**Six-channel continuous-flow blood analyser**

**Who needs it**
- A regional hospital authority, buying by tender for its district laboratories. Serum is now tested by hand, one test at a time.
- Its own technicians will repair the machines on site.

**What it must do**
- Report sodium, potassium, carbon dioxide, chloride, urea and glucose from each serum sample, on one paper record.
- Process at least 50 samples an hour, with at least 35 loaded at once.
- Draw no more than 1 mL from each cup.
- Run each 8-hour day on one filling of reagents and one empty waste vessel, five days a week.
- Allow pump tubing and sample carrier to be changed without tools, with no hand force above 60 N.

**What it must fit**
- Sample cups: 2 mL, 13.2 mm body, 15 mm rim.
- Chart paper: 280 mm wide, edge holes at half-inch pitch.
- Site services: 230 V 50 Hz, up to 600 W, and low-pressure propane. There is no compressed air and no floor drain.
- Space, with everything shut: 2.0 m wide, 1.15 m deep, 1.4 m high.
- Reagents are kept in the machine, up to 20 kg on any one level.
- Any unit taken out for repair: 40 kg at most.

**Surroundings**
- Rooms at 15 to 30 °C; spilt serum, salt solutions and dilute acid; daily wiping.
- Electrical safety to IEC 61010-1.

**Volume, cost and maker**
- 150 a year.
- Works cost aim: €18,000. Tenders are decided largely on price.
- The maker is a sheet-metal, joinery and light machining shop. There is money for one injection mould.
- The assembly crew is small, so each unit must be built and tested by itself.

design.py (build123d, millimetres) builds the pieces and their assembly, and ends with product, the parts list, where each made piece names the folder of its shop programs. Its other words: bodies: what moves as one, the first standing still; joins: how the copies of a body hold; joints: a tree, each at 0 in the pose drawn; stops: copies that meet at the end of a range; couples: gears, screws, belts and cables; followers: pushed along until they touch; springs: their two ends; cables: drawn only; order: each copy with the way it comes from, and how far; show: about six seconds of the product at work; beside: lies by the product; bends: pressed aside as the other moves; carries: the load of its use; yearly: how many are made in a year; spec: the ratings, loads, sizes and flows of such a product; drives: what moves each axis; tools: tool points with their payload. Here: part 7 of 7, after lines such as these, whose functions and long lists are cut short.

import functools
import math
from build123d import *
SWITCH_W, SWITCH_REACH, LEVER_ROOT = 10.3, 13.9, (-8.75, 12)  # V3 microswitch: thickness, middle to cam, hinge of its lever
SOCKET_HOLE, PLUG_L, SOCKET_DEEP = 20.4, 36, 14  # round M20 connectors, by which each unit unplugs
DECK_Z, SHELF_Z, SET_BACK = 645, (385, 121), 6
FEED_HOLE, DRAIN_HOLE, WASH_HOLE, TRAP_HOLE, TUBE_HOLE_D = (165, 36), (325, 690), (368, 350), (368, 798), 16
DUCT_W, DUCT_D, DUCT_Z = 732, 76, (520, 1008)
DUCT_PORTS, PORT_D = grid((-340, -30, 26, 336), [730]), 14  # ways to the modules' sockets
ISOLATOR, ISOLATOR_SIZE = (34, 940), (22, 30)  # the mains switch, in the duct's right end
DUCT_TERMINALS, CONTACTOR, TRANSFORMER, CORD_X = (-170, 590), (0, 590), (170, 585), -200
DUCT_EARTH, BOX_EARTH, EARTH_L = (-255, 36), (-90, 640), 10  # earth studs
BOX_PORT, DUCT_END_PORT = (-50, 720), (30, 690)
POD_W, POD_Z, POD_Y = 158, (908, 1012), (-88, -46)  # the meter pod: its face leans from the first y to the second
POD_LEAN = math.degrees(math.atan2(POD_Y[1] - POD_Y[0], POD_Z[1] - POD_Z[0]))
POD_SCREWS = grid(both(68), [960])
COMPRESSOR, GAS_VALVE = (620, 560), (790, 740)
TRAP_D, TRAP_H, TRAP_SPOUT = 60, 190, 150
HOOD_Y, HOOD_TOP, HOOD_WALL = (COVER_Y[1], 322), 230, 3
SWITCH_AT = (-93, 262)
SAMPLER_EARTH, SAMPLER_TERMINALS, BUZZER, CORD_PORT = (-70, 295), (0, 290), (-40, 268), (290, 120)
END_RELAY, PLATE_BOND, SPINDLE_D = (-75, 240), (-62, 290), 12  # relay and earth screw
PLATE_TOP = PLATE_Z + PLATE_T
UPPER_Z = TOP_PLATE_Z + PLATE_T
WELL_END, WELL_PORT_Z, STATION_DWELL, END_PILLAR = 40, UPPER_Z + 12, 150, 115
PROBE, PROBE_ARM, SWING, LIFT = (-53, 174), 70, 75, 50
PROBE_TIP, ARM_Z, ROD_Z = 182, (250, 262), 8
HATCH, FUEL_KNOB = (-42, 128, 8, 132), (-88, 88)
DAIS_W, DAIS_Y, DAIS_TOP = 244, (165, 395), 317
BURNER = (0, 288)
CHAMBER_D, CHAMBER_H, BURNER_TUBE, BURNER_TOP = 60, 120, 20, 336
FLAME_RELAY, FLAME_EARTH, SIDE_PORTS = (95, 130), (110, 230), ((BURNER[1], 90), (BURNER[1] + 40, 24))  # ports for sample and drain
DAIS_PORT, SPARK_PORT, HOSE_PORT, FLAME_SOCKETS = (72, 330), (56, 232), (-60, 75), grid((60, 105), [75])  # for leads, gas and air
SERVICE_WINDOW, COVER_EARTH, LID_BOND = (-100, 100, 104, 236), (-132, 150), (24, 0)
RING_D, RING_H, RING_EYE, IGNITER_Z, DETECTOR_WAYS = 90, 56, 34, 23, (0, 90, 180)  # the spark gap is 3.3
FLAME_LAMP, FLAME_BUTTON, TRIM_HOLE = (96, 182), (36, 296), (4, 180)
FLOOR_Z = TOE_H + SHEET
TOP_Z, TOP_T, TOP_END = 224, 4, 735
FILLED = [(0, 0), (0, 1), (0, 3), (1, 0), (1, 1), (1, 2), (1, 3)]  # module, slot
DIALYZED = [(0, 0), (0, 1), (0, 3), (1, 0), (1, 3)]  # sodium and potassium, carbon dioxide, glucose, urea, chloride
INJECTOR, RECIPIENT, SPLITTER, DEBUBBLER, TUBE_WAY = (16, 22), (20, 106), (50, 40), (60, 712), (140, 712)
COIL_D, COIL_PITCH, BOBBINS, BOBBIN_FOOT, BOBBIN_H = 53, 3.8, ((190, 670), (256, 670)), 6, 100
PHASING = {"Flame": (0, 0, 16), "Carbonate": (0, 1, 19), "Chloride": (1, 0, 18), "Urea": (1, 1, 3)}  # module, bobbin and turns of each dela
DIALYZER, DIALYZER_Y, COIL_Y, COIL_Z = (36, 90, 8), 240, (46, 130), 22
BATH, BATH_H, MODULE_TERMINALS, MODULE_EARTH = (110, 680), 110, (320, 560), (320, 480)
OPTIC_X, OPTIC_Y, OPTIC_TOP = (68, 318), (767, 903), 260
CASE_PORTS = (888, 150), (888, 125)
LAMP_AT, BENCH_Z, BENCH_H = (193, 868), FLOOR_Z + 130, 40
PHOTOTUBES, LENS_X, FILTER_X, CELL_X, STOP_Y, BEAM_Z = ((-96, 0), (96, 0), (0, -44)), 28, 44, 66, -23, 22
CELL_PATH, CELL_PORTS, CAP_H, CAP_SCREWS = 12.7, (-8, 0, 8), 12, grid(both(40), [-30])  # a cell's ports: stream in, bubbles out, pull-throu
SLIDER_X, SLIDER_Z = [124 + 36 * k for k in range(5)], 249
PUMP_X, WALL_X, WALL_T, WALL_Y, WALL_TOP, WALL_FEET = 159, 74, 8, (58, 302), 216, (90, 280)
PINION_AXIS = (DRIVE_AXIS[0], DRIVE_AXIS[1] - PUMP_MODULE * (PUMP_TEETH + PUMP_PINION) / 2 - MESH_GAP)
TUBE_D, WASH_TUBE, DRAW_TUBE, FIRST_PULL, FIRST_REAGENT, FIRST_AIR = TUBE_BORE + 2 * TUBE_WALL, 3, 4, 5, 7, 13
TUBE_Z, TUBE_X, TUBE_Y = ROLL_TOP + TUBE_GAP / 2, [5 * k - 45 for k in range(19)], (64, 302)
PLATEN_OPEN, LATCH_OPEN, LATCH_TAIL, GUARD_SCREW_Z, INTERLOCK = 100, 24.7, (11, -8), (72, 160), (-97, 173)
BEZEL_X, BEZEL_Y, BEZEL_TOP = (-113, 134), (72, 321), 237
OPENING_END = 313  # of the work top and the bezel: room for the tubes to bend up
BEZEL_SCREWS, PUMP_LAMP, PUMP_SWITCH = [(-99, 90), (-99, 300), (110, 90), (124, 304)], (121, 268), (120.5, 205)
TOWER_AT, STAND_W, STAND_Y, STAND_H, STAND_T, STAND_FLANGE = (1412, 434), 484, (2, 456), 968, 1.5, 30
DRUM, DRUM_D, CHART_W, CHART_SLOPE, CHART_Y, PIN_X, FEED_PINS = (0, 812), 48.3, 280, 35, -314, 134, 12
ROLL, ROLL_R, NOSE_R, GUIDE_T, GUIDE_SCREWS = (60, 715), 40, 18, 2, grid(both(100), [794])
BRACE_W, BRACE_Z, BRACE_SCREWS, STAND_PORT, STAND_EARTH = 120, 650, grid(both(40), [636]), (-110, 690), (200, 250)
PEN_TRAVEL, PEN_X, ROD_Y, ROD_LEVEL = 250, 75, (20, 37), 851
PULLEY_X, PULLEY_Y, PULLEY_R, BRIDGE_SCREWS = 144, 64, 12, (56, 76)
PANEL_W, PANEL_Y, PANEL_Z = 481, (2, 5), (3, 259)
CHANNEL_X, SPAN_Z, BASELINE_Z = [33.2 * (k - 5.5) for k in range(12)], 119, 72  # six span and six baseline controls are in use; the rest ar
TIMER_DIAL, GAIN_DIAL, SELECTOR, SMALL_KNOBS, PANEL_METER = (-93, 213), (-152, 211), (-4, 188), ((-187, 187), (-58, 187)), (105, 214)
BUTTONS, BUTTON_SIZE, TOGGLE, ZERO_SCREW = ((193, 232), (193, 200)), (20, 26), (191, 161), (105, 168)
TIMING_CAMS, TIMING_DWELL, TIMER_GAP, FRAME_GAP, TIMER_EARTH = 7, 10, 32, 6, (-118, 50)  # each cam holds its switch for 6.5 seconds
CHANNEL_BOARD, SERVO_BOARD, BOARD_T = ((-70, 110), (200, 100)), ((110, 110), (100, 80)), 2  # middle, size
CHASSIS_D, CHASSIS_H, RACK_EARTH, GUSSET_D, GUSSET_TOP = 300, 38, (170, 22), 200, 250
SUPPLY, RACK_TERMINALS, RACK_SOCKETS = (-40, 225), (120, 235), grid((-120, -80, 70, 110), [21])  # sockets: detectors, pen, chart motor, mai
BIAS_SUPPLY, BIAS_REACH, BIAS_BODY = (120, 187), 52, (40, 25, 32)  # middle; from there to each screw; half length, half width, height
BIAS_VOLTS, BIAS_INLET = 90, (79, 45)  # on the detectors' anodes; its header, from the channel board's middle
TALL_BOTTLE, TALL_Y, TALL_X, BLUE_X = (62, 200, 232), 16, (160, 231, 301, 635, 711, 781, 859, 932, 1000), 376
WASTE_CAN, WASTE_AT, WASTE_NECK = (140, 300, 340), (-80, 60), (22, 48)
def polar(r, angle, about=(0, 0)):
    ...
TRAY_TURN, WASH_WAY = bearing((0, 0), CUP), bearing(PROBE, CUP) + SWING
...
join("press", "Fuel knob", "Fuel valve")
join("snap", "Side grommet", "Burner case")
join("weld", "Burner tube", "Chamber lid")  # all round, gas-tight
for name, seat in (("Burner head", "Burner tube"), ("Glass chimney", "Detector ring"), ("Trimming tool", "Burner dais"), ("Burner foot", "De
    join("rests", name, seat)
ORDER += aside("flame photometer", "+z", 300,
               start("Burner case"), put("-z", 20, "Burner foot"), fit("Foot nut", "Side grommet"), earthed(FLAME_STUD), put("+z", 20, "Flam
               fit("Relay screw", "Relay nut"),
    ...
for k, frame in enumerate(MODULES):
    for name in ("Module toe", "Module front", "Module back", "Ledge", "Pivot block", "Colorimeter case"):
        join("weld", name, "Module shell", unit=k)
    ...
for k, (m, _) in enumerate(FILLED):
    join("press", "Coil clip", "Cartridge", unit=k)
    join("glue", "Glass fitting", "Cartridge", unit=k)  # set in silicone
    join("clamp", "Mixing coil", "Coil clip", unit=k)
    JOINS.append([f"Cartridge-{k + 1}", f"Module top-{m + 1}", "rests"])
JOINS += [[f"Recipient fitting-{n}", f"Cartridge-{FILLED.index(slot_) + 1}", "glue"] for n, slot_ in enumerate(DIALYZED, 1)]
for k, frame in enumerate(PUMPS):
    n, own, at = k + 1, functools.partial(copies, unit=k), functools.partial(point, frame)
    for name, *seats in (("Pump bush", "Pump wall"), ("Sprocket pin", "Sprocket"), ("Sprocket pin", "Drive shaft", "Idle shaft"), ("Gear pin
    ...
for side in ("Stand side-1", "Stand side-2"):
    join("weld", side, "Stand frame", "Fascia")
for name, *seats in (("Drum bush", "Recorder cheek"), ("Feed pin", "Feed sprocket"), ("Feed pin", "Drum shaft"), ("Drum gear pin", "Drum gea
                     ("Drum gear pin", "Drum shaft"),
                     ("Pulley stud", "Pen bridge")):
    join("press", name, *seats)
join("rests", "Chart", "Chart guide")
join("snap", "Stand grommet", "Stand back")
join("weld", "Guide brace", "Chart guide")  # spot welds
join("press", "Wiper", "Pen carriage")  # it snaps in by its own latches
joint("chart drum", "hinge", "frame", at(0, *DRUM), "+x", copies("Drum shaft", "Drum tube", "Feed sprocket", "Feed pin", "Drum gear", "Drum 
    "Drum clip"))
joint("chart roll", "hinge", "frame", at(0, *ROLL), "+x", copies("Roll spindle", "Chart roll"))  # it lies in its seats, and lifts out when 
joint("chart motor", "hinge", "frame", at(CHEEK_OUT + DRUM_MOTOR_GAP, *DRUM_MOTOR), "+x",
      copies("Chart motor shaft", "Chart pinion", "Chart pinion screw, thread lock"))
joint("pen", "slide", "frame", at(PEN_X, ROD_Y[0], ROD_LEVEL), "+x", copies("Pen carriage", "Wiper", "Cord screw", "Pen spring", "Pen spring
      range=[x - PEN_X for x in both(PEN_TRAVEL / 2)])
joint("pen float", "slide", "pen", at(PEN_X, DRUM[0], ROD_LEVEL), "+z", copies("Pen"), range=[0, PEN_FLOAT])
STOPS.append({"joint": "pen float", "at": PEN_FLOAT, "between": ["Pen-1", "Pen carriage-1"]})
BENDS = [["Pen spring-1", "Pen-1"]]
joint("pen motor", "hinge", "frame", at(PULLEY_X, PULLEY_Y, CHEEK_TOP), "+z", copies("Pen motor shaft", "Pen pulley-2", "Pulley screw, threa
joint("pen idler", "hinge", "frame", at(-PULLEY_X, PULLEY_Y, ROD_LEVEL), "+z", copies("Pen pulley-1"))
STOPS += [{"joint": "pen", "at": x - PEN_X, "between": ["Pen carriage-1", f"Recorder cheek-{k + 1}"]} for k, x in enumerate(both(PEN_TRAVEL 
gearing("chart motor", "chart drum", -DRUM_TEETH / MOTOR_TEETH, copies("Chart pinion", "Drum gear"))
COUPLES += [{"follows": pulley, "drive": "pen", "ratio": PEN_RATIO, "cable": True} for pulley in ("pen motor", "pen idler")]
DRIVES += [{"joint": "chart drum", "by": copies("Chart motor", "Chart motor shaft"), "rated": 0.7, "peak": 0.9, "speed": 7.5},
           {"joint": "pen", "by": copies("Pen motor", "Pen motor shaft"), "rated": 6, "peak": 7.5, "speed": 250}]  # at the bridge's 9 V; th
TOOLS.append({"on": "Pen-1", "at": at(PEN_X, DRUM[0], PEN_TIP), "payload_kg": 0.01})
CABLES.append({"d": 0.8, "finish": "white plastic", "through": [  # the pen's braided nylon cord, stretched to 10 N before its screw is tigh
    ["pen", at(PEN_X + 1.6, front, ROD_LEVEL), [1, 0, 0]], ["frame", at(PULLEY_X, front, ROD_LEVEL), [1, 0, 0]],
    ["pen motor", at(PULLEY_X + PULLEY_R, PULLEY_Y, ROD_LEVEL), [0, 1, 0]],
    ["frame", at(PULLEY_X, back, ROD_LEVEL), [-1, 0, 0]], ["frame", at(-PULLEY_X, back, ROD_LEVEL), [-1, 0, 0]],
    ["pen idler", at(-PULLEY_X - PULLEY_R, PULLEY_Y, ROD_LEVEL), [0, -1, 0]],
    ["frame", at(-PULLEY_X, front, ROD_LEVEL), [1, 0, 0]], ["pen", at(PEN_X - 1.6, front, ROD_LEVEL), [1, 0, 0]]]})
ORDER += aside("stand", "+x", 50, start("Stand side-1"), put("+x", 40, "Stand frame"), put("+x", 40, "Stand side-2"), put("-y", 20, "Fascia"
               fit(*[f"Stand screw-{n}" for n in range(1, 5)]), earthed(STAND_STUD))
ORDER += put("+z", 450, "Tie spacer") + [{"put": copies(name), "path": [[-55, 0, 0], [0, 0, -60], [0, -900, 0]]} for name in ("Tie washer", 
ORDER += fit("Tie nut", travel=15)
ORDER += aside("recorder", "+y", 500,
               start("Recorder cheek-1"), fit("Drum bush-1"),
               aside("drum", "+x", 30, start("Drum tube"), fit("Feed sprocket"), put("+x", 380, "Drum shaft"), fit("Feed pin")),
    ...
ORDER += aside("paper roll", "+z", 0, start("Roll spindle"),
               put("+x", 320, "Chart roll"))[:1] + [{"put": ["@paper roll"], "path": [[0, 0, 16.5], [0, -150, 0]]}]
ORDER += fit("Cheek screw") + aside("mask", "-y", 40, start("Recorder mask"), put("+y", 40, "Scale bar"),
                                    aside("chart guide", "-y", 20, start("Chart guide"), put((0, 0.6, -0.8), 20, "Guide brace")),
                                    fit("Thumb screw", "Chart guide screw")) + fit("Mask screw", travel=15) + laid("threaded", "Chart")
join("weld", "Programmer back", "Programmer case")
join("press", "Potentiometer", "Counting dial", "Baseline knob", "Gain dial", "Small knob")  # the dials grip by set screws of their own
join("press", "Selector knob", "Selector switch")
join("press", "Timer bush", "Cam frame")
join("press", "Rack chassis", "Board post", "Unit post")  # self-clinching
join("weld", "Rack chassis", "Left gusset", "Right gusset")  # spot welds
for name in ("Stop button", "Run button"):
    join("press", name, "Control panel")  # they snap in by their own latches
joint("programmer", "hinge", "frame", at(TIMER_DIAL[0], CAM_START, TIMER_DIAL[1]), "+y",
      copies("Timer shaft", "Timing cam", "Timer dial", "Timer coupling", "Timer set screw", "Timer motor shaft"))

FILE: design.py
for n, place in enumerate(PLACES["Cam switch lever"], 1):
    switch_lever(f"cam switch {n}", place, [f"Cam switch lever-{n}", f"Timing cam-{n}"])
DRIVES.append({"joint": "programmer", "by": copies("Timer motor", "Timer motor shaft"), "rated": 0.6, "peak": 0.8, "speed": 6})
ORDER += aside("programmer case", "+z", 30, start("Programmer case"), put("+y", 20, "Programmer back")) + fit("Rack screw")
ORDER += aside("drawer", "-y", 500,
               start("Control panel"), fit("Potentiometer", "Selector switch", "Chart switch", way="-z"),
               fit("Control nut", "Counting dial", "Baseline knob", "Selector knob", "Small knob", "Gain dial"),
               put("-y", 40, "Panel meter", "Panel meter dial"), fit("Stop button", "Run button"), fit("Meter nut", travel=8),
               put("+y", 10, "Cam frame spacer"), aside("cam unit", "+y", 40, start("Cam frame"),
                   fit("Timer bush", "Timer pillar", "Cam frame nut-3", "Cam frame nut-4", travel=12), earthed(TIMER_STUD), put("-x", 60, "Switch spacer-1"),
                   put("+x", 60, "Switch spacer-2"),
                     *[put("+x", 60, f"Cam switch-{n}", f"Cam switch lever-{n}") for n in range(1, TIMING_CAMS + 1)],
                     fit("Switch screw", "Switch nut", travel=90),
                     [{"put": [f"Timing cam-{TIMING_CAMS}"], "path": [[0, -4, 0], [0, 0, 70]]}],
                     *[put("+z", 70, f"Timing cam-{n}") for n in range(1, TIMING_CAMS)], put("+y", 130, "Timer shaft"), put("+y", 30, "Timer coupling"),
                     put("+y", 30, "Timer motor", "Timer motor shaft"),
                     fit("Timer motor screw", *[f"Timer set screw-{n}" for n in (1, 2, 3, 4, 5, 6, 7, 9, 10)], travel=8)),
               fit("Cam frame screw", "Timer dial"), fit("Cam frame nut-1", "Cam frame nut-2", travel=8), fit("Timer set screw-8", travel=12),
               aside("chassis", "+y", 30, start("Rack chassis"), fit("Board post", "Unit post", way="-z"), socketed(*RACK_PLUGS),
                     put("+z", 50, "Left gusset", "Right gusset"),
                     put("+z", 50, "Channel board", "Servo board", "Power supply", "Bias supply", "Rack terminals"), fit("Board screw", "Rack unit screw"),
                     earthed(RACK_STUD)),
               fit("Rack handle", "Handle screw"))[:1] + [{"put": ["@drawer"], "path": [[0, 0, 2], [0, -350, 0]]}]
ORDER += fit("Drawer screw") + plugged(*RACK_PLUGS)
ORDER += aside("stand back", "+y", 20, start("Stand back"), fit("Stand grommet")) + fit(*[f"Stand screw-{n}" for n in range(5, 9)])

# The duct is closed last; then come reagents and waste
ORDER += aside("meter pod", "-y", 30, start("Meter pod"), put((0, *polar(1, 180 - POD_LEAN)), 40, "Phasing meter", "Phasing meter dial"),
               fit("Pod nut", travel=8)) + fit("Pod screw") + put("+y", 30, "Duct lid") + fit("Duct lid screw")
for k in range(len(MODULES)):
    lid = aside(f"colorimeter lid {k + 1}", "+z", 0, start("Colorimeter lid", unit=k), fit("Trimmer", "Lamp trimmer", "Trimmer nut", unit=k))[:1]
    ORDER += lid + [{"put": [f"@colorimeter lid {k + 1}"], "path": [[0, -90, 0], [0, 0, 60]]}] + fit("Lid screw", unit=k, travel=15)
    ORDER += put("+z", 60, "Clear cover", unit=k)
for shelf, names in (("Shelf-1", ("Reagent bottle", "Blue reagent bottle", "Indicator bottle", "Clear bottle", "Small amber bottle", "Amber bottle",
                                  "Check valve")), ("Shelf-2", ("Stock bottle", "Dark canister"))):
    for name in names:
        join("rests", name, shelf)
    ORDER.append({"put": copies(*names), "path": [[0, 0, 5], [0, -240, 0]]})
    CARRIES.append({"on": [shelf], "newtons": 250})
BESIDE += copies("Waste can", "Waste cap", "Wash canister")
join("press", "Waste cap", "Waste can")
ORDER += put("-x", 30, "Waste can", "Wash canister") + put("+z", 20, "Waste cap")

# Supply rails, all from the isolator and the mains terminals in the duct (fuse 4 A); each unit has its own plug, fused terminals and earth stud:
#   230 V, 0.02 A, to the contactor's coil, which the run button holds and the stop button drops. Every drive, heater and valve lies behind the contactor
#   230 V 50 Hz, 2.4 A, through the contactor:
#     each module (fuse 1 A): pump motor, 0.3 A, behind its switch and the platen interlock; bath heater, 0.26 A, behind its thermostat
#     sampler (fuse 0.25 A): motor, 0.06 A, behind the power key. The seventh cam switch and the station switch are wired as a two-way pair, so the
#       motor runs half a turn of its cams whenever they differ. The end relay breaks the way to the next cup, and sounds the buzzer by the alarm key
#     compressor, 0.3 A, and behind its pressure switch the flame relay, 0.05 A, which works the igniter, the gas valve and the flame lamp
#     rack terminals (fuse 0.5 A), 0.2 A: timer motor, chart motor (chart switch), power supply, bias supply
#     lamp transformer, 0.2 A
#   6 V, 5 A, from the lamp transformer: two exciter lamps
#   12 V SELV, 5 mA, from the end relay: the sealed end switch, which is all that is electric outside the sampler's housing
#   12 V, 2 A, from the power supply: channel board (0.04 A, with their trimmers, and three flame detectors; outputs through
#     the span potentiometers and six cam switches) and servo board (0.3 A; reads the slidewire, drives the pen motor)
#   90 V DC, 1 mA, from the bias supply, whose minus is the channel board's 0 V, under 4 uA,
#     through the board's filter and 1 megohm in each of the three detector leads, which then give 0.08 mA at most. The trimmers lie in the cathode cores.
#     Each anode core runs outside the cathodes' screen, and in the signal connectors spare poles at 0 V lie between them
MAINS, SIGNAL, TUBING, EARTH, IGNITION = "grey rubber", "black rubber", "#eadfc4 plastic", "green plastic", "red silicone rubber"


def lead(d, finish, *corners, first="frame"):
    """A cable or tube along straight runs, rounded at each corner."""
    points = [Vector(*c) for c in corners]
    through = []
    for k, (a, b) in enumerate(zip(points, points[1:])):
        way, ease = (b - a).normalized(), min(4 * d, 0.45 * (b - a).length)
        through += [(a + way * ease * (k > 0), way), (b - way * ease * (k < len(points) - 2), way)]
    CABLES.append({"d": d, "finish": finish, "through": [[first if k < 2 else "frame", [round(v, 2) for v in p], [round(v, 3) for v in way]]
        for k, (p, way) in enumerate(through)]})


duct, sampler, flame, tower, rack = (functools.partial(point, frames[0]) for frames in (DUCT, SAMPLER, FLAME, TOWER, RACK))
END_Z, HALF_DUCT = DUCT_END_PORT[1], DUCT_W / 2


def behind(socket, far=0):
    """A point on a socket's axis, inside its unit."""
    return point(socket, 0, 0, -SOCKET_DEEP - far)


def before(socket, far=0):
    """A point on a socket's axis, beyond its plug."""
    return point(socket, 0, 0, PLUG_L + far)


def to_rack(lane, socket):
    """From the duct's right end through the stand to a plug of the programmer, side by side with the others."""
    y, z = polar(6.5, 72 * lane)
    x = before(socket)[0] - TOWER_AT[0]
    return [duct(HALF_DUCT - 12, 30 + y, END_Z + z), tower(STAND_PORT[0] + y, 510 + y, END_Z + z), tower(STAND_PORT[0] + y, 400, END_Z + z),
            tower(x + y, 365, 800), before(socket, 29), before(socket)]


DETECTOR_PLUG, PEN_PLUG, CHART_PLUG, RACK_MAINS = RACK_PLUGS
over = lambda p, rise: (p[0], p[1], p[2] + rise)
terminal, board = (lambda n: rack(RACK_TERMINALS[0] + 10 * n - 15, RACK_TERMINALS[1], BOARD_Z + 18)), (lambda x, y: rack(x, y, BOARD_Z + BOARD_T))
isolator = lambda dz, x=26: duct(HALF_DUCT - x, ISOLATOR[0], ISOLATOR[1] + dz)
lead(8, MAINS, duct(CORD_X + 110, 36, 17), duct(CORD_X, 36, 17), duct(CORD_X, 36, 556), duct(CORD_X, 62, 600), duct(CORD_X, 62, 880), isolator(-8, 90), isolator(-8))
lead(6, MAINS, isolator(8), isolator(8, 100), duct(CORD_X - 12, 50, 900), duct(CORD_X - 12, 50, 620), duct(CORD_X + 5, 19.2, 596))
lead(6, MAINS, duct(-135, 19.2, 590), duct(-135, 45, 590), duct(-60, 45, 590), duct(-22, 35, 590))
lead(5, MAINS, duct(22, 35, 590), duct(132, 35, 590))
lead(7, MAINS, duct(22, 30, 612), duct(70, 30, 640), duct(70, 52, 680), duct(280, 52, 690), *to_rack(0, RACK_MAINS))
lead(4, MAINS, behind(RACK_MAINS), behind(RACK_MAINS, 14), over(terminal(-1), 24), terminal(-1))
block = lambda n, side: sampler(SAMPLER_TERMINALS[0] + 10 * n - 25, SAMPLER_TERMINALS[1] + 5.5 * side, PLATE_TOP + 18)
lead(6, MAINS, duct(-14, 30, 624), duct(-14, 30, END_Z - 6), duct(-HALF_DUCT - 28, 30, END_Z - 6), sampler(209, 400, 39), sampler(209, *CORD_PORT),
     before(SAMPLER_SOCKET))
lead(4, MAINS, behind(SAMPLER_SOCKET), behind(SAMPLER_SOCKET, 12), sampler(116, 274, 110), sampler(60, 284.5, 110), over(block(5, -1), 28), block(5, -1))
lead(4, MAINS, block(0, 1), over(block(0, 1), 24), sampler(-25, 311, 120), sampler(-25, 311, 190), sampler(-93, 300, 190), sampler(*SWITCH_AT, 190),
     sampler(*SWITCH_AT, HOOD_TOP - 22))
lead(3, MAINS, block(3, 1), over(block(3, 1), 24), sampler(5, 311, 120), sampler(5, 311, 186), sampler(STATION_SWITCH[0] + 16, 290, 186),
     sampler(STATION_SWITCH[0] + 16, STATION_SWITCH[1], UPPER_Z + 5), sampler(STATION_SWITCH[0] + 8, STATION_SWITCH[1], UPPER_Z + 5))
lead(4, MAINS, sampler(STATION_SWITCH[0], STATION_SWITCH[1] - 14, UPPER_Z + 5), sampler(STATION_SWITCH[0], 222, UPPER_Z + 5), sampler(143, 222, UPPER_Z + 5),
     sampler(143, 193, 160), sampler(143, 193, 110), sampler(SAMPLER_MOTOR[0] + 28, 193, 110))
end_relay = lambda dx, dy, z: sampler(END_RELAY[0] + dx, END_RELAY[1] + dy, PLATE_TOP + z)
lead(3, MAINS, block(1, -1), over(block(1, -1), 32), end_relay(12, 8, 50), end_relay(12, 8, 35))
lead(3, SIGNAL, end_relay(-14, -18, 12), end_relay(-14, -50, 4), sampler(-80, 145, 66), sampler(-10, 120, 66), sampler(*END_SWITCH, 70),
     sampler(*END_SWITCH, PLATE_TOP + END_PILLAR))
lead(2, MAINS, sampler(SWITCH_AT[0] + 11, SWITCH_AT[1], 214), sampler(BUZZER[0], BUZZER[1] - 8, 214), sampler(BUZZER[0], BUZZER[1] - 8, UPPER_Z + 18))
lead(5, MAINS, duct(4, 20, 624), duct(4, 23, END_Z - 1), duct(-HALF_DUCT - 20, 23, END_Z - 1), (-50, 950, 727), (-50, 870, 727), (-50, 870, COMPRESSOR[1]),
     (-50, COMPRESSOR[0] + 58, COMPRESSOR[1]))
relay = lambda x: flame(FLAME_RELAY[0] + x, FLAME_RELAY[1] + 24, 36)
lead(7, MAINS, (-70, COMPRESSOR[0] + 58, COMPRESSOR[1]), (-70, 860, COMPRESSOR[1]), (-57, 880, 723), (-57, 965, 723), before(FLAME_MAINS, 49), before(FLAME_MAINS))
lead(4, MAINS, before(FLAME_MAINS), before(FLAME_MAINS, 40), (-48, 956, 721), (-48, 870, 721), (-46, 830, GAS_VALVE[1] + 5),
     (-46, GAS_VALVE[0] + 14, GAS_VALVE[1] + 5))
lead(5, MAINS, behind(FLAME_MAINS), behind(FLAME_MAINS, 22), flame(122, 350, 50), flame(FLAME_RELAY[0] + 27, 190, 36), relay(27))
lead(3, SIGNAL, duct(0, -8 + POD_Y[1] + 16, 962), duct(0, 30, POD_SCREWS[0][1]), duct(0, 30, 760), duct(300, 24, 700), *to_rack(1, DETECTOR_PLUG))

for k, a in enumerate(DETECTOR_WAYS):
    (x, y), lane = polar(RING_D / 2 + 37, a, BURNER), 72 + 2.2 * (k - 1)
    around = [polar(RING_D / 2 + 30, a, BURNER), (x, y), *([(x, 330)], [(lane, y)], [(x, 335), (-40, 372), (64, 372)])[k], (lane, 330)]
    lead(2, SIGNAL, *[flame(*p, DAIS_TOP + RING_EYE) for p in around], flame(lane, 330, 110), behind(FLAME_SIGNAL, 16), behind(FLAME_SIGNAL))
lead(5, SIGNAL, before(FLAME_SIGNAL), before(FLAME_SIGNAL, 35), duct(-HALF_DUCT - 20, 37, END_Z), duct(320, 37, END_Z), *to_rack(2, DETECTOR_PLUG))
for x in (-145, -116, -70, -24):  # to the plugs for the phasing meter, the flame and the two colorimeters
    lead(3, SIGNAL, behind(DETECTOR_PLUG), behind(DETECTOR_PLUG, 12), rack(-135, 250, 50), rack(x, 172, 60), rack(x, 150, 60), board(x, 150))
lead(2, MAINS, relay(-27), flame(FLAME_RELAY[0] - 27, 190, 36), flame(FLAME_BUTTON[0], 215, 200), flame(FLAME_BUTTON[0], 215, FLAME_BUTTON[1]),
     flame(FLAME_BUTTON[0], DAIS_Y[0] + 18, FLAME_BUTTON[1]))
lead(2, MAINS, relay(0), flame(FLAME_RELAY[0], 190, 36), flame(*FLAME_LAMP, 200), flame(*FLAME_LAMP, DAIS_TOP - 32))
spark = lambda x, y: flame(x, y, DAIS_TOP + IGNITER_Z)
lead(5, IGNITION, relay(-14), flame(FLAME_RELAY[0] - 14, 205, 36), flame(*SPARK_PORT, 110), spark(*SPARK_PORT), spark(30, 210), spark(0, 210),
     spark(0, BURNER[1] - RING_D / 2 - 14))  # silicone ignition cable, 20 kV, in a grommet of its own
for k, frame in enumerate(MODULES):
    module, (tx, ty) = functools.partial(point, frame), MODULE_TERMINALS
    (low, _), (high, _), top, (left, right) = *DUCT_PORTS[2 * k:2 * k + 2], FLOOR_Z + 18, MODULE_SOCKETS[k]
    lead(7, MAINS, duct(6 + 8 * k, 40, 624), duct(6 + 8 * k, 56, 665), duct(high, 56, 665), before(right, 24), before(right))
    lead(7, MAINS, behind(right), behind(right, 200), module(345, 640, 85), module(tx, ty + 25, 85), module(tx, ty + 25, top))
    lead(4, MAINS, module(tx, ty - 25, top), module(tx, ty - 25, 130), module(PUMP_X + PUMP_SWITCH[0] + 8, PUMP_SWITCH[1], 150),
         module(PUMP_X + PUMP_SWITCH[0], PUMP_SWITCH[1] + 3.5, BEZEL_TOP - 17))
    interlock = lambda dy, z: module(PUMP_X + INTERLOCK[0], INTERLOCK[1] + dy, z)
    lead(4, MAINS, module(PUMP_X + PUMP_SWITCH[0], PUMP_SWITCH[1] - 3.5, BEZEL_TOP - 17), module(PUMP_X + 126, 150, 150), module(PUMP_X + 126, 112, 100),
         interlock(-61, 100), interlock(-3, 160), interlock(-3, BEZEL_TOP - 24))
    lead(4, MAINS, interlock(3, BEZEL_TOP - 24), interlock(3, 150), interlock(-40, 90), module(PUMP_X, 133, 90), module(PUMP_X, PINION_AXIS[0] - 39, 98))
    under = lambda x, y, z=0: module(LAMP_AT[0] + x, LAMP_AT[1] + y, BENCH_Z + z)
    lead(3, SIGNAL, module(SLIDER_X[0], OPTIC_Y[0] + 9, SLIDER_Z), module(SLIDER_X[0], OPTIC_Y[0] + 24, SLIDER_Z), module(100, 795, 90), module(90, 830, 90),
         under(*PHOTOTUBES[0], -20), under(*PHOTOTUBES[0], 6))  # its loop lets the lid slide out
    lead(3, SIGNAL, module(SLIDER_X[0], OPTIC_Y[0] + 10.4, SLIDER_Z), module(SLIDER_X[-1], OPTIC_Y[0] + 10.4, SLIDER_Z))  # along the trimmers
    lead(2, MAINS, module(tx, ty - 15, top), module(tx + 8, ty - 15, 140), module(PUMP_X + PUMP_LAMP[0] + 8, PUMP_LAMP[1], 180),
         module(PUMP_X + PUMP_LAMP[0], PUMP_LAMP[1], BEZEL_TOP - 32))
    for dy, end in ((0, 104), (13, BATH_H - 3)):
        lead(2.5, MAINS, module(tx, ty + 5 + dy, top), module(tx, ty + 5 + dy, 188), module(BATH[0], BATH[1] + dy / 2, 188),
             module(BATH[0], BATH[1] + dy / 2, FLOOR_Z + BATH_H + 10), module(BATH[0], BATH[1] + dy, FLOOR_Z + end))
    lead(4, SIGNAL, duct(TRANSFORMER[0] - 10 + 20 * k, 30, 615), duct(TRANSFORMER[0] - 10 + 20 * k, 60, 762), duct(low, 60, 762), before(left, 20), before(left))
    lead(4, SIGNAL, before(left), before(left, 14), duct(low + 30, 46, 708), duct(310, 46, 708), *to_rack(3 + k, DETECTOR_PLUG))
    for (y, z), (u, v) in zip(CASE_PORTS, ((0, 0), PHOTOTUBES[0])):  # the lamp's lead
        lead(4, SIGNAL, behind(left), behind(left, 18), module(36, y, z), module(84, y, z), under(u, v, z - BENCH_Z), under(u, v, 6))
    for u, v in PHOTOTUBES[1:]:
        lead(2, SIGNAL, under(u, v, 6), under(u, v, -40), under(-40, -12, -40), under(*PHOTOTUBES[0], -40), under(*PHOTOTUBES[0], 6))
lead(4, MAINS, terminal(0), over(terminal(0), 40), rack(SUPPLY[0] + 50, SUPPLY[1], 72), rack(SUPPLY[0] + 50, SUPPLY[1], BOARD_Z + 38))
seventh = CAM_START + (TIMING_CAMS - 0.5) * SWITCH_W
lead(3, MAINS, terminal(2), over(terminal(2), 120), rack(-40, seventh, SWITCH_Z), rack(TIMER_DIAL[0] + 14, seventh, SWITCH_Z))
lead(3, SIGNAL, rack(SELECTOR[0] - 8, PANEL_Y[1] + 18, SELECTOR[1]), rack(SELECTOR[0] - 8, 34, SELECTOR[1]), rack(SMALL_KNOBS[1][0], 34, SMALL_KNOBS[1][1]),
     rack(SMALL_KNOBS[1][0], PANEL_Y[1] + 20, SMALL_KNOBS[1][1]))  # zero, gain and damping
for x, z in (GAIN_DIAL, SMALL_KNOBS[0]):
    lead(3, SIGNAL, board(76, 84), rack(76, 84, 145), rack(x, 60, 145), rack(x, 40, z), rack(x, PANEL_Y[1] + 20, z))
lead(3, MAINS, terminal(1), over(terminal(1), 190), rack(TIMER_DIAL[0], 200, TIMER_DIAL[1]),
     rack(TIMER_DIAL[0], CAM_FRAME_Y[1] + TIMER_GAP + 19, TIMER_DIAL[1]))
for n, (x, z), deep in ((2, BUTTONS[0], 34), (3, BUTTONS[1], 34), (4, TOGGLE, 26)):
    lead(3, MAINS, terminal(n), over(terminal(n), z - 20), rack(x, 120, z), rack(x, PANEL_Y[0] + deep, z))
lead(3, MAINS, rack(TOGGLE[0] - 4, PANEL_Y[0] + 26, TOGGLE[1]), rack(TOGGLE[0] - 4, 180, 130), rack(RACK_SOCKETS[2][0], 200, 70), behind(CHART_PLUG, 18), behind(CHART_PLUG))
lead(4, MAINS, before(CHART_PLUG), before(CHART_PLUG, 20), tower(RACK_SOCKETS[2][0], CHASSIS_D + PLUG_L + 20, 900), tower(198, 230, 900),
     tower(198, 230, DRUM_MOTOR[1]), tower(198, DRUM_MOTOR[0] + 24.5, DRUM_MOTOR[1]))
for x in (10, 80):
    lead(3, "red rubber", rack(SUPPLY[0] - 50 + x / 4, SUPPLY[1] - 30, BOARD_Z + 38), rack(SUPPLY[0] - 50 + x / 4, SUPPLY[1] - 30, 66), rack(x, 140, 58),
         board(x, 140))
bias = lambda side, rise=0: rack(BIAS_SUPPLY[0] + side * (BIAS_BODY[0] - 10), BIAS_SUPPLY[1] + side * (BIAS_BODY[1] - 10), BOARD_Z + BIAS_BODY[2] + rise)
bias_inlet = board(CHANNEL_BOARD[0][0] + BIAS_INLET[0], CHANNEL_BOARD[0][1] + BIAS_INLET[1])
lead(3, MAINS, terminal(0), over(terminal(0), 40), bias(1, 26), bias(1))
lead(3, "blue rubber", bias(-1), bias(-1, 30), over(bias_inlet, 60), bias_inlet)
lead(4, SIGNAL, board(110, 140), rack(110, 140, 90), rack(RACK_SOCKETS[1][0], 275, 90), behind(PEN_PLUG, 11), behind(PEN_PLUG))
pen_lead = [before(PEN_PLUG), before(PEN_PLUG, 16), tower(RACK_SOCKETS[1][0], CHASSIS_D + PLUG_L + 16, 925)]
lead(3, SIGNAL, *pen_lead, tower(PULLEY_X, 140, 925), tower(PULLEY_X, PULLEY_Y + 12.2, 912))
lead(3, SIGNAL, *pen_lead, tower(-150, ROD_Y[1], 890), tower(-156, ROD_Y[1], ROD_LEVEL + 4))
lead(5, SIGNAL, board(-70, 70), rack(-70, 70, 95), rack(CHANNEL_X[0], 40, SPAN_Z), rack(CHANNEL_X[0], PANEL_Y[1] + 20, SPAN_Z))
for z, row in ((SPAN_Z, CHANNEL_X), (BASELINE_Z, CHANNEL_X[2:])):  # looms along the backs of the potentiometers
    lead(4, SIGNAL, rack(row[0], PANEL_Y[1] + 22, z), rack(row[-1], PANEL_Y[1] + 22, z))
lead(4, SIGNAL, board(-40, 70), rack(-40, 70, BASELINE_Z), rack(CHANNEL_X[4], PANEL_Y[1] + 20, BASELINE_Z))
lead(4, SIGNAL, board(-10, 70), rack(-10, 70, SWITCH_Z), rack(TIMER_DIAL[0] + 14, 50, SWITCH_Z))
lead(3, SIGNAL, rack(TIMER_DIAL[0] + 14, 39, SWITCH_Z), rack(-40, 45, SWITCH_Z), rack(SELECTOR[0], 45, SELECTOR[1]),
     rack(SELECTOR[0], PANEL_Y[1] + 18, SELECTOR[1]))
lead(3, SIGNAL, board(100, 78), rack(100, 78, PANEL_METER[1]), rack(100, PANEL_Y[0] + 24, PANEL_METER[1]))
lead(3, SIGNAL, board(80, 78), rack(80, 78, 150), rack(SELECTOR[0] + 8, 45, SELECTOR[1]), rack(SELECTOR[0] + 8, PANEL_Y[1] + 18, SELECTOR[1]))

# Earth tails. Each ends in a toothed ring lug that bites through the paint; the lugs are not drawn
def earth(stud, *corners):
    lead(2.5, EARTH, *corners, point(stud, 0, 0, -EARTH_L - 16), point(stud, 0, 0, -EARTH_L))


earth(DUCT_STUD, duct(DUCT_TERMINALS[0] - 35, 19.2, 595), duct(DUCT_TERMINALS[0] - 35, 50, 595), duct(DUCT_EARTH[0], 50, 595))
earth(BOX_STUD, (-90, COMPRESSOR[0] + 58, COMPRESSOR[1]), (-90, 760, COMPRESSOR[1]))
earth(BOX_STUD, duct(DUCT_TERMINALS[0] - 25, 19.2, 595), duct(DUCT_TERMINALS[0] - 25, 40, 595), duct(-300, 26, END_Z + 7), duct(-HALF_DUCT - 20, 26, END_Z + 7),
      (-43, 945, 727), (-43, 880, 727), (-90, 860, 670))
earth(SAMPLER_STUD, block(1, 1), over(block(1, 1), 16), sampler(SAMPLER_EARTH[0], 312, 96), sampler(SAMPLER_EARTH[0], 312, 40))
lug = lambda place, far=0: point(place, 0, 0, 4 + far)
lead(2.5, EARTH, block(1, 1), over(block(1, 1), 12), lug(PLATE_LUG, 26), lug(PLATE_LUG))
earth(FLAME_STUD, behind(FLAME_MAINS), behind(FLAME_MAINS, 14), flame(128, 360, 70), flame(128, 250, 44))
earth(COVER_STUD, point(FLAME_STUD, 0, 0, -EARTH_L), flame(FLAME_EARTH[0], 230, 40), flame(-110, 220, 40), flame(COVER_EARTH[0], 330, 100))
lead(2.5, EARTH, point(FLAME_STUD, 0, 0, -EARTH_L), flame(*FLAME_EARTH, 160), lug(BURNER_LUG, 24), lug(BURNER_LUG))
for frame, stud in zip(MODULES, MODULE_STUDS):
    earth(stud, point(frame, tx + 5.5, ty - 5, FLOOR_Z + 18), point(frame, tx + 16, ty - 5, FLOOR_Z + 44),
          point(frame, tx + 16, MODULE_EARTH[1] + 20, FLOOR_Z + 44))
earth(RACK_STUD, terminal(4), over(terminal(4), 22), rack(RACK_EARTH[0], CHASSIS_D - 45, 50))
earth(TIMER_STUD, rack(RACK_EARTH[0], CHASSIS_D - EARTH_L, RACK_EARTH[1]), rack(RACK_EARTH[0], CHASSIS_D - 30, 70), rack(-140, 110, 190))
earth(STAND_STUD, tower(198, DRUM_MOTOR[0] + 24.5, DRUM_MOTOR[1] - 4), tower(198, 120, DRUM_MOTOR[1] - 4))

# Tubes: 2 x 1.2 for sample and reagents, 3 x 2 for wash water, 6 x 4 for drains and gas. Each pushes over its nipple, or sleeves into a coil's or a dialyzer's
# bore; the hoses for gas and air are clipped
modules = [functools.partial(point, frame) for frame in MODULES]
tube_end = lambda m, n, end: modules[m](PUMP_X + TUBE_X[n], TUBE_Y[end], TUBE_Z)
into_pump = lambda m, n: [modules[m](PUMP_X + TUBE_X[n], 51, 232), modules[m](PUMP_X + TUBE_X[n], 55, TUBE_Z), tube_end(m, n, 0)]
from_pump = lambda m, n: [tube_end(m, n, 1), *[modules[m](PUMP_X + TUBE_X[n], OPENING_END - 3, z) for z in (TUBE_Z, 242 + n % 3 * 2)]]
splitter = lambda m, side, z: modules[m](SPLITTER[0] + side, SPLITTER[1], TOP_Z + z)


def from_below(m, n):
    u, v = polar(3.8, 51 * n, (FEED_HOLE[0], FEED_HOLE[1] - 1))
    return [modules[m](u, v, -36 + n), modules[m](u, v, 236), *into_pump(m, n)]


# The sample is split five ways: 0.8 mL of each cup
crook = polar(PROBE_ARM - 30, WASH_WAY, PROBE)
lead(2, TUBING, sampler(*crook, ARM_Z[1] + 18), sampler(*PROBE, ARM_Z[1] + 24), sampler(-40, 150, 340), sampler(150, 60, 290), splitter(0, -40, 24),
     splitter(0, -12, 24), first="probe lift")
lead(2, TUBING, splitter(0, 12, 29), splitter(0, 60, 34), splitter(1, -60, 30), splitter(1, -30, 12), splitter(1, -12, 12))
for m, count in enumerate((3, 2)):
    for n, z in enumerate(branch_levels(count)):
        lead(2, TUBING, splitter(m, 12, z), splitter(m, 30, z), *into_pump(m, n))

# Six reagents a module, and wash water for the well; the air tubes are open at their front ends, and three tubes of the second pump are spare
tall = [[(x, TALL_Y + 30, UPPER + 186), (x, TALL_Y - 12, UPPER + 186), (x, TALL_Y - 8, DECK_Z - 34)] for x in sorted((*TALL_X, BLUE_X))]

clear = [[point(place, 0, 0, z) for z in (130, 215)] for place in PLACES["Clear bottle"]]
for k, bottle in enumerate(tall[:4] + clear + tall[4:]):
    lead(2, TUBING, *bottle, *from_below(k // 6, FIRST_REAGENT + k % 6))
lead(3, TUBING, (-42, 510, 400), (-42, 510, 432), (-20, 420, 432), (-8, -10, 600), (100, -10, 622), (500, -10, 622), *from_below(0, WASH_TUBE))
lead(3, TUBING, *from_pump(0, WASH_TUBE), modules[0](20, 318, 246), modules[0](-30, 330, 240), sampler(185, WELL[1] + 3, 196), sampler(140, WELL[1] + 3, 196),
     sampler(WELL[0] + 30, WELL[1] + 58, 198),
     sampler(WELL[0], WELL[1] + 58, WELL_PORT_Z), sampler(WELL[0], WELL[1] + 40, WELL_PORT_Z))

# On a cartridge, sample, diluent and air meet, pass the first coil, and run under the membrane to waste; reagent and air run over it, and on through the second coil
cartridges = {slot_: functools.partial(point, frame) for slot_, frame in zip(FILLED, CARTRIDGES)}
funnel = lambda m, k: [modules[m](*polar(5, 45 * k, DRAIN_HOLE), z) for z in (130, FLOOR_Z + 1)]
down = lambda m, k: [modules[m](*polar(5, 45 * k, TUBE_WAY), z) for z in (236, 190)]
coil_end = lambda on, coil, end: on(-6, COIL_Y[coil] + 26 * end, COIL_Z + 10)
inlet = lambda on, at, z, lead_in=18: [on(at[0], at[1] - 12 - lead_in, 4 + z), on(at[0], at[1] - 12, 4 + z)]
port = lambda on, x, upper: [on(x, DIALYZER_Y - DIALYZER[1] / 2 - y, 8 + 8.1 * upper) for y in (14, 0)]
onward = {}
for m, place in FILLED:
    on = cartridges[m, place]
    lead(2, TUBING, on(INJECTOR[0], INJECTOR[1] + 12, COIL_Z), on(INJECTOR[0], 44, COIL_Z + 10), on(8, 14, COIL_Z + 12), coil_end(on, 0, -1))
    if (m, place) not in DIALYZED:
        continue
    k = [slot_ for slot_ in DIALYZED if slot_[0] == m].index((m, place))
    for n, z in zip((k, FIRST_REAGENT + 2 * k, FIRST_AIR + 2 * k), branch_levels(3)):
        lead(2, TUBING, *from_pump(m, n), *inlet(on, INJECTOR, z, 8))
    for n, z in zip((FIRST_REAGENT + 2 * k + 1, FIRST_AIR + 2 * k + 1), branch_levels(2)):
        lead(2, TUBING, *from_pump(m, n), on(27, 0, 4 + z), on(27, 60, 4 + z), *inlet(on, RECIPIENT, z))
    lead(2, TUBING, coil_end(on, 0, 1), on(-6, 84, COIL_Z + 6), on(-25, 96, 8), on(-25, 165, 8), *port(on, -5, 0))
    lead(2, TUBING, *port(on, 5, 0)[::-1], on(25, 184, 8), on(25, 330, 8), *down(m, k), *funnel(m, k))
    lead(2, TUBING, on(RECIPIENT[0], RECIPIENT[1] + 12, 16), on(RECIPIENT[0], 165, 16), *port(on, -5, 1))
    lead(2, TUBING, *port(on, 5, 1)[::-1], on(-6, 170, COIL_Z + 10), coil_end(on, 1, 1))
    onward[m, place] = [coil_end(on, 1, -1), on(-6, 92, COIL_Z + 10), on(-26, 90, 24)]
for k, (first, second) in enumerate((((1, 0), (1, 1)), ((1, 3), (1, 2)))):  # urea and chloride take a colour reagent on a second cartridge
    earlier, on = cartridges[first], cartridges[second]
    lead(2, TUBING, *onward[first], earlier(-26, -6, 30), *inlet(on, INJECTOR, 22, 8))
    for n, z in ((FIRST_REAGENT + 4 + k, 8), (FIRST_AIR + 4 + k, 15)):
        lead(2, TUBING, *from_pump(1, n), *inlet(on, INJECTOR, z, 8))
    lead(2, TUBING, coil_end(on, 0, 1), coil_end(on, 1, -1))
    onward[second] = [coil_end(on, 1, 1), on(-6, 170, COIL_Z + 10), on(-26, 190, 14)]


def delayed(stream, run):
    """Lays a stream's tube to the top of its phasing coil, and gives the way on from the coil's foot."""
    m, n, turns = PHASING[stream]
    end = lambda x, out, z: modules[m](BOBBINS[n][0] + x, BOBBINS[n][1] + COIL_D / 2 - 2 + out, FLOOR_Z + BOBBIN_FOOT + z)
    high = 2 * on_end(turns) - 2.31
    lead(2, TUBING, *run, end(-14, 14, 120), end(-14, 8, high), end(0, 0, high))
    return [end(0, 0, 2.31), end(14, 8, 2.31), end(14, 20, 120)]


def pumped_off(m, n, k, *run):
    """Leads a stream under the work top to the front of the pump, through its tube, and on to the funnel."""
    lane = lambda y, z: modules[m](34 + 3 * k, y, z)
    lead(2, TUBING, *run, lane(730, 186), lane(110, 186), lane(80, 200), lane(44, 200), *[modules[m](FEED_HOLE[0] + 2 * k - 2, 32, z) for z in (200, 236)],
         *into_pump(m, n))
    lead(2, TUBING, tube_end(m, n, 1), *[modules[m](PUMP_X + TUBE_X[n], OPENING_END - 3, z) for z in (TUBE_Z, 176)], modules[m](296 + 3 * k, 360, 168),
         *funnel(m, 5 + k))


# Glucose, by an oxidase reagent as its recipient, and urea, by urease, develop their colours in the two 37 C baths; carbon dioxide and chloride need no heat.
# The phasing coils hold the other streams back to glucose, the slowest, so that one cup's plateaus reach the pen in the order of the cams, ten seconds apart:
# sodium and potassium 749 s after the splitter, carbon dioxide 763, chloride 765, urea 777, glucose 786; cutting 20 mm off a coil's tube gains a second.
# The pod's meter shows the sodium plateau, to which the timer's dial is set
to_floor = lambda slot_, k: [*onward[slot_], cartridges[slot_](-26, 330, 10), *down(slot_[0], k)]
# The flame's stream loses its air, and 0.2 mL a minute with it, at the top of the debubbler; the other 0.5 go to the nebulizer
debubbler = lambda x, z: modules[0](DEBUBBLER[0] + x, DEBUBBLER[1], TOP_Z + z)
lead(2, TUBING, *delayed("Flame", to_floor((0, 0), 5)), *down(0, 6)[::-1], debubbler(12, 12))
pumped_off(0, DRAW_TUBE, 2, debubbler(-12, 15), debubbler(-24, 15), modules[0](40, 745, 236), modules[0](40, 745, 200))
lead(2, TUBING, debubbler(-12, 8), debubbler(-30, 8), modules[0](10, 735, 250), modules[0](-30, 750, 240), flame(185, BURNER[1], 90),
     flame(CHAMBER_D / 2 + 36, BURNER[1], 90))
# Each other channel has a cell of its own. The pump pulls 0.45 mL a minute through its light path, less than the liquid that comes; the rest leaves with the air
for m, channels in enumerate(((((0, 1), "Carbonate"), ((0, 3), None)), (((1, 2), "Chloride"), ((1, 1), "Urea")))):
    module = modules[m]
    for k, (slot_, stream) in enumerate(channels):
        s, run = 2 * k - 1, to_floor(slot_, 3 + k)
        if k:
            bath = lambda side: [module(BATH[0] + r * side, BATH[1], FLOOR_Z + z) for r, z in ((6, 147), (6, BATH_H + 4), (24, BATH_H + 4), (24, 85))]
            lead(2, TUBING, *run, *bath(1))
            run = [*bath(-1)[::-1], module(BATH[0] - 6, BATH[1], 202)]
        if stream:
            run = delayed(stream, run)

        def cell(n):
            x, (u, z) = LAMP_AT[0] + CELL_X * s, polar(4, 60 * n + 180 * k + 30, (LAMP_AT[0], 185))
            return [module(u, 745, z), module(u, 785, z), module(x + 3 * s * n, 800, 238 + 4 * n), module(x, LAMP_AT[1] + CELL_PORTS[n], 238 + 4 * n),
                    module(x, LAMP_AT[1] + CELL_PORTS[n], BENCH_Z + 46)]
        lead(2, TUBING, *run, *cell(0))
        lead(2, TUBING, *cell(1)[::-1], *funnel(m, 3 + k))
        pumped_off(m, FIRST_PULL + k, k, *cell(2)[::-1])
# Drains run downhill to the can. Three meet ahead of the check valve, and the flame's joins behind it; the tees are left out
WASTE, VALVE_IN, VALVE_OUT = (WASTE_AT[0] + WASTE_NECK[0], WASTE_AT[1] + WASTE_NECK[1], WASTE_CAN[2] - 10), *[point(PLACES["Check valve"][0], 0, 0, z)
    for z in (42, -42)]
to_valve = lambda k: [(95 + 9 * k, 240, 470), (95 + 9 * k, 110, 420), VALVE_IN]
for m, module in enumerate(modules):
    lead(10, TUBING, module(*DRAIN_HOLE, FLOOR_Z - 22), module(*DRAIN_HOLE, -70), (130, 400 + 14 * m, 500), *to_valve(m)[:2], over(VALVE_IN, 8))
lead(6, TUBING, sampler(WELL[0] + WELL_END + 18, WELL[1], WELL_PORT_Z), sampler(120, WELL[1] - 3, 194), (WASH_HOLE[0], WASH_HOLE[1] - 3, DECK_Z + 194),
     (WASH_HOLE[0], WASH_HOLE[1] - 3, 540), *to_valve(2))
lead(6, TUBING, flame(0, BURNER[1] + CHAMBER_D / 2 + 18, 27), flame(0, 360, 27), flame(110, *SIDE_PORTS[1]), (*TRAP_HOLE, DECK_Z + SIDE_PORTS[1][1]),
     (*TRAP_HOLE, UPPER + TRAP_H + 16))  # the trap seals 13 mbar; the chamber, open through the burner's ports, stays under 1
spout = lambda far: (TRAP_HOLE[0] - TRAP_D / 2 - 16 - far, TRAP_HOLE[1], UPPER + TRAP_SPOUT)
lead(6, TUBING, spout(0), spout(40), (60, 300, 450), (32, 60, 410), VALVE_OUT)
lead(6, TUBING, VALVE_OUT, (28, -14, UPPER + 10), (-40, -14, 390), (*WASTE[:2], 385), WASTE)

# Propane, from the room's regulator, and air
GAS = "#d9882a rubber"
lead(7, GAS, (-60, 980, 4), (-60, 740, 4), (-60, 740, 690), (-20, 735, GAS_VALVE[1]), (-20, GAS_VALVE[0] - 20, GAS_VALVE[1]))
lead(6, GAS, (-20, GAS_VALVE[0] + 20, GAS_VALVE[1]), (-54, 880, 716), (-54, 975, 716), flame(-64, 490, 75), flame(-64, 380, 75),
     flame(FUEL_KNOB[0], FUEL_KNOB[1] + 4, 120), flame(FUEL_KNOB[0], FUEL_KNOB[1] + 4, 221))
lead(6, GAS, flame(FUEL_KNOB[0] + 10, FUEL_KNOB[1] + 3, 232), flame(-45, 120, 232), flame(-45, 362, 75), flame(0, 362, 75),
     flame(0, BURNER[1] + CHAMBER_D / 2 + 18, 75))
lead(5, TUBING, (-100, COMPRESSOR[0] + 30, COMPRESSOR[1]), (-100, 860, 660), (-44, 880, 716), (-44, 935, 716), flame(-56, 455, 75), flame(-56, 385, 75),
     flame(42, 370, 100), flame(42, 330, 90), flame(42, BURNER[1] + 18, 90))

FLOWS = [{"of": "water", "bar": 0, "in": sampler(WELL[0], WELL[1] + 38, WELL_PORT_Z), "out": sampler(WELL[0] + WELL_END + 16, WELL[1], WELL_PORT_Z), "bore": 2},
         {"of": "water", "bar": 0.2, "in": cartridges[0, 0](-5, DIALYZER_Y - 43, 8), "out": cartridges[0, 0](5, DIALYZER_Y - 43, 8), "bore": 0.5},
         {"of": "propane", "bar": 0.03, "in": flame(0, BURNER[1] + CHAMBER_D / 2 + 16, 75), "out": flame(5, BURNER[1], BURNER_TOP - 2), "bore": 1.2}]

for pen, share in ((-150, 1), (-40, 2), (-185, 3), (0, 4)):
    SHOW.append({"move": {"sampler cams": 90 * share, "pump 1": 90 * share, "pump 2": 90 * share, "programmer": 90 * share, "chart drum": 90 * share,
                          "chart roll": round(45 * DRUM_D / ROLL_R) * share, "pen": pen}, "seconds": 1.5, "steady": True})

product = {
    "name": "Six-channel continuous-flow laboratory analyzer with turntable sampler",
    "yearly": 150,
    "pieces": PIECES, "bodies": BODIES, "joins": JOINS, "joints": JOINTS, "stops": STOPS, "couples": COUPLES, "followers": FOLLOWERS,
    "springs": SPRINGS, "bends": BENDS, "drives": DRIVES, "tools": TOOLS, "cables": CABLES, "order": ORDER, "beside": BESIDE, "carries": CARRIES,
    "show": SHOW,
    "spec": {"grams": 210000, "volts": 230, "watts": 600,
             "hot": {"Burner head-1": 300, "Burner tube-1": 70, "Burner dais-1": 45, "Burner case-1": 30, "Bath heater-1": 45, "Bath heater-2": 45,
                     "Bath coil-1": 37, "Bath coil-2": 37},
             "flows": FLOWS},
}
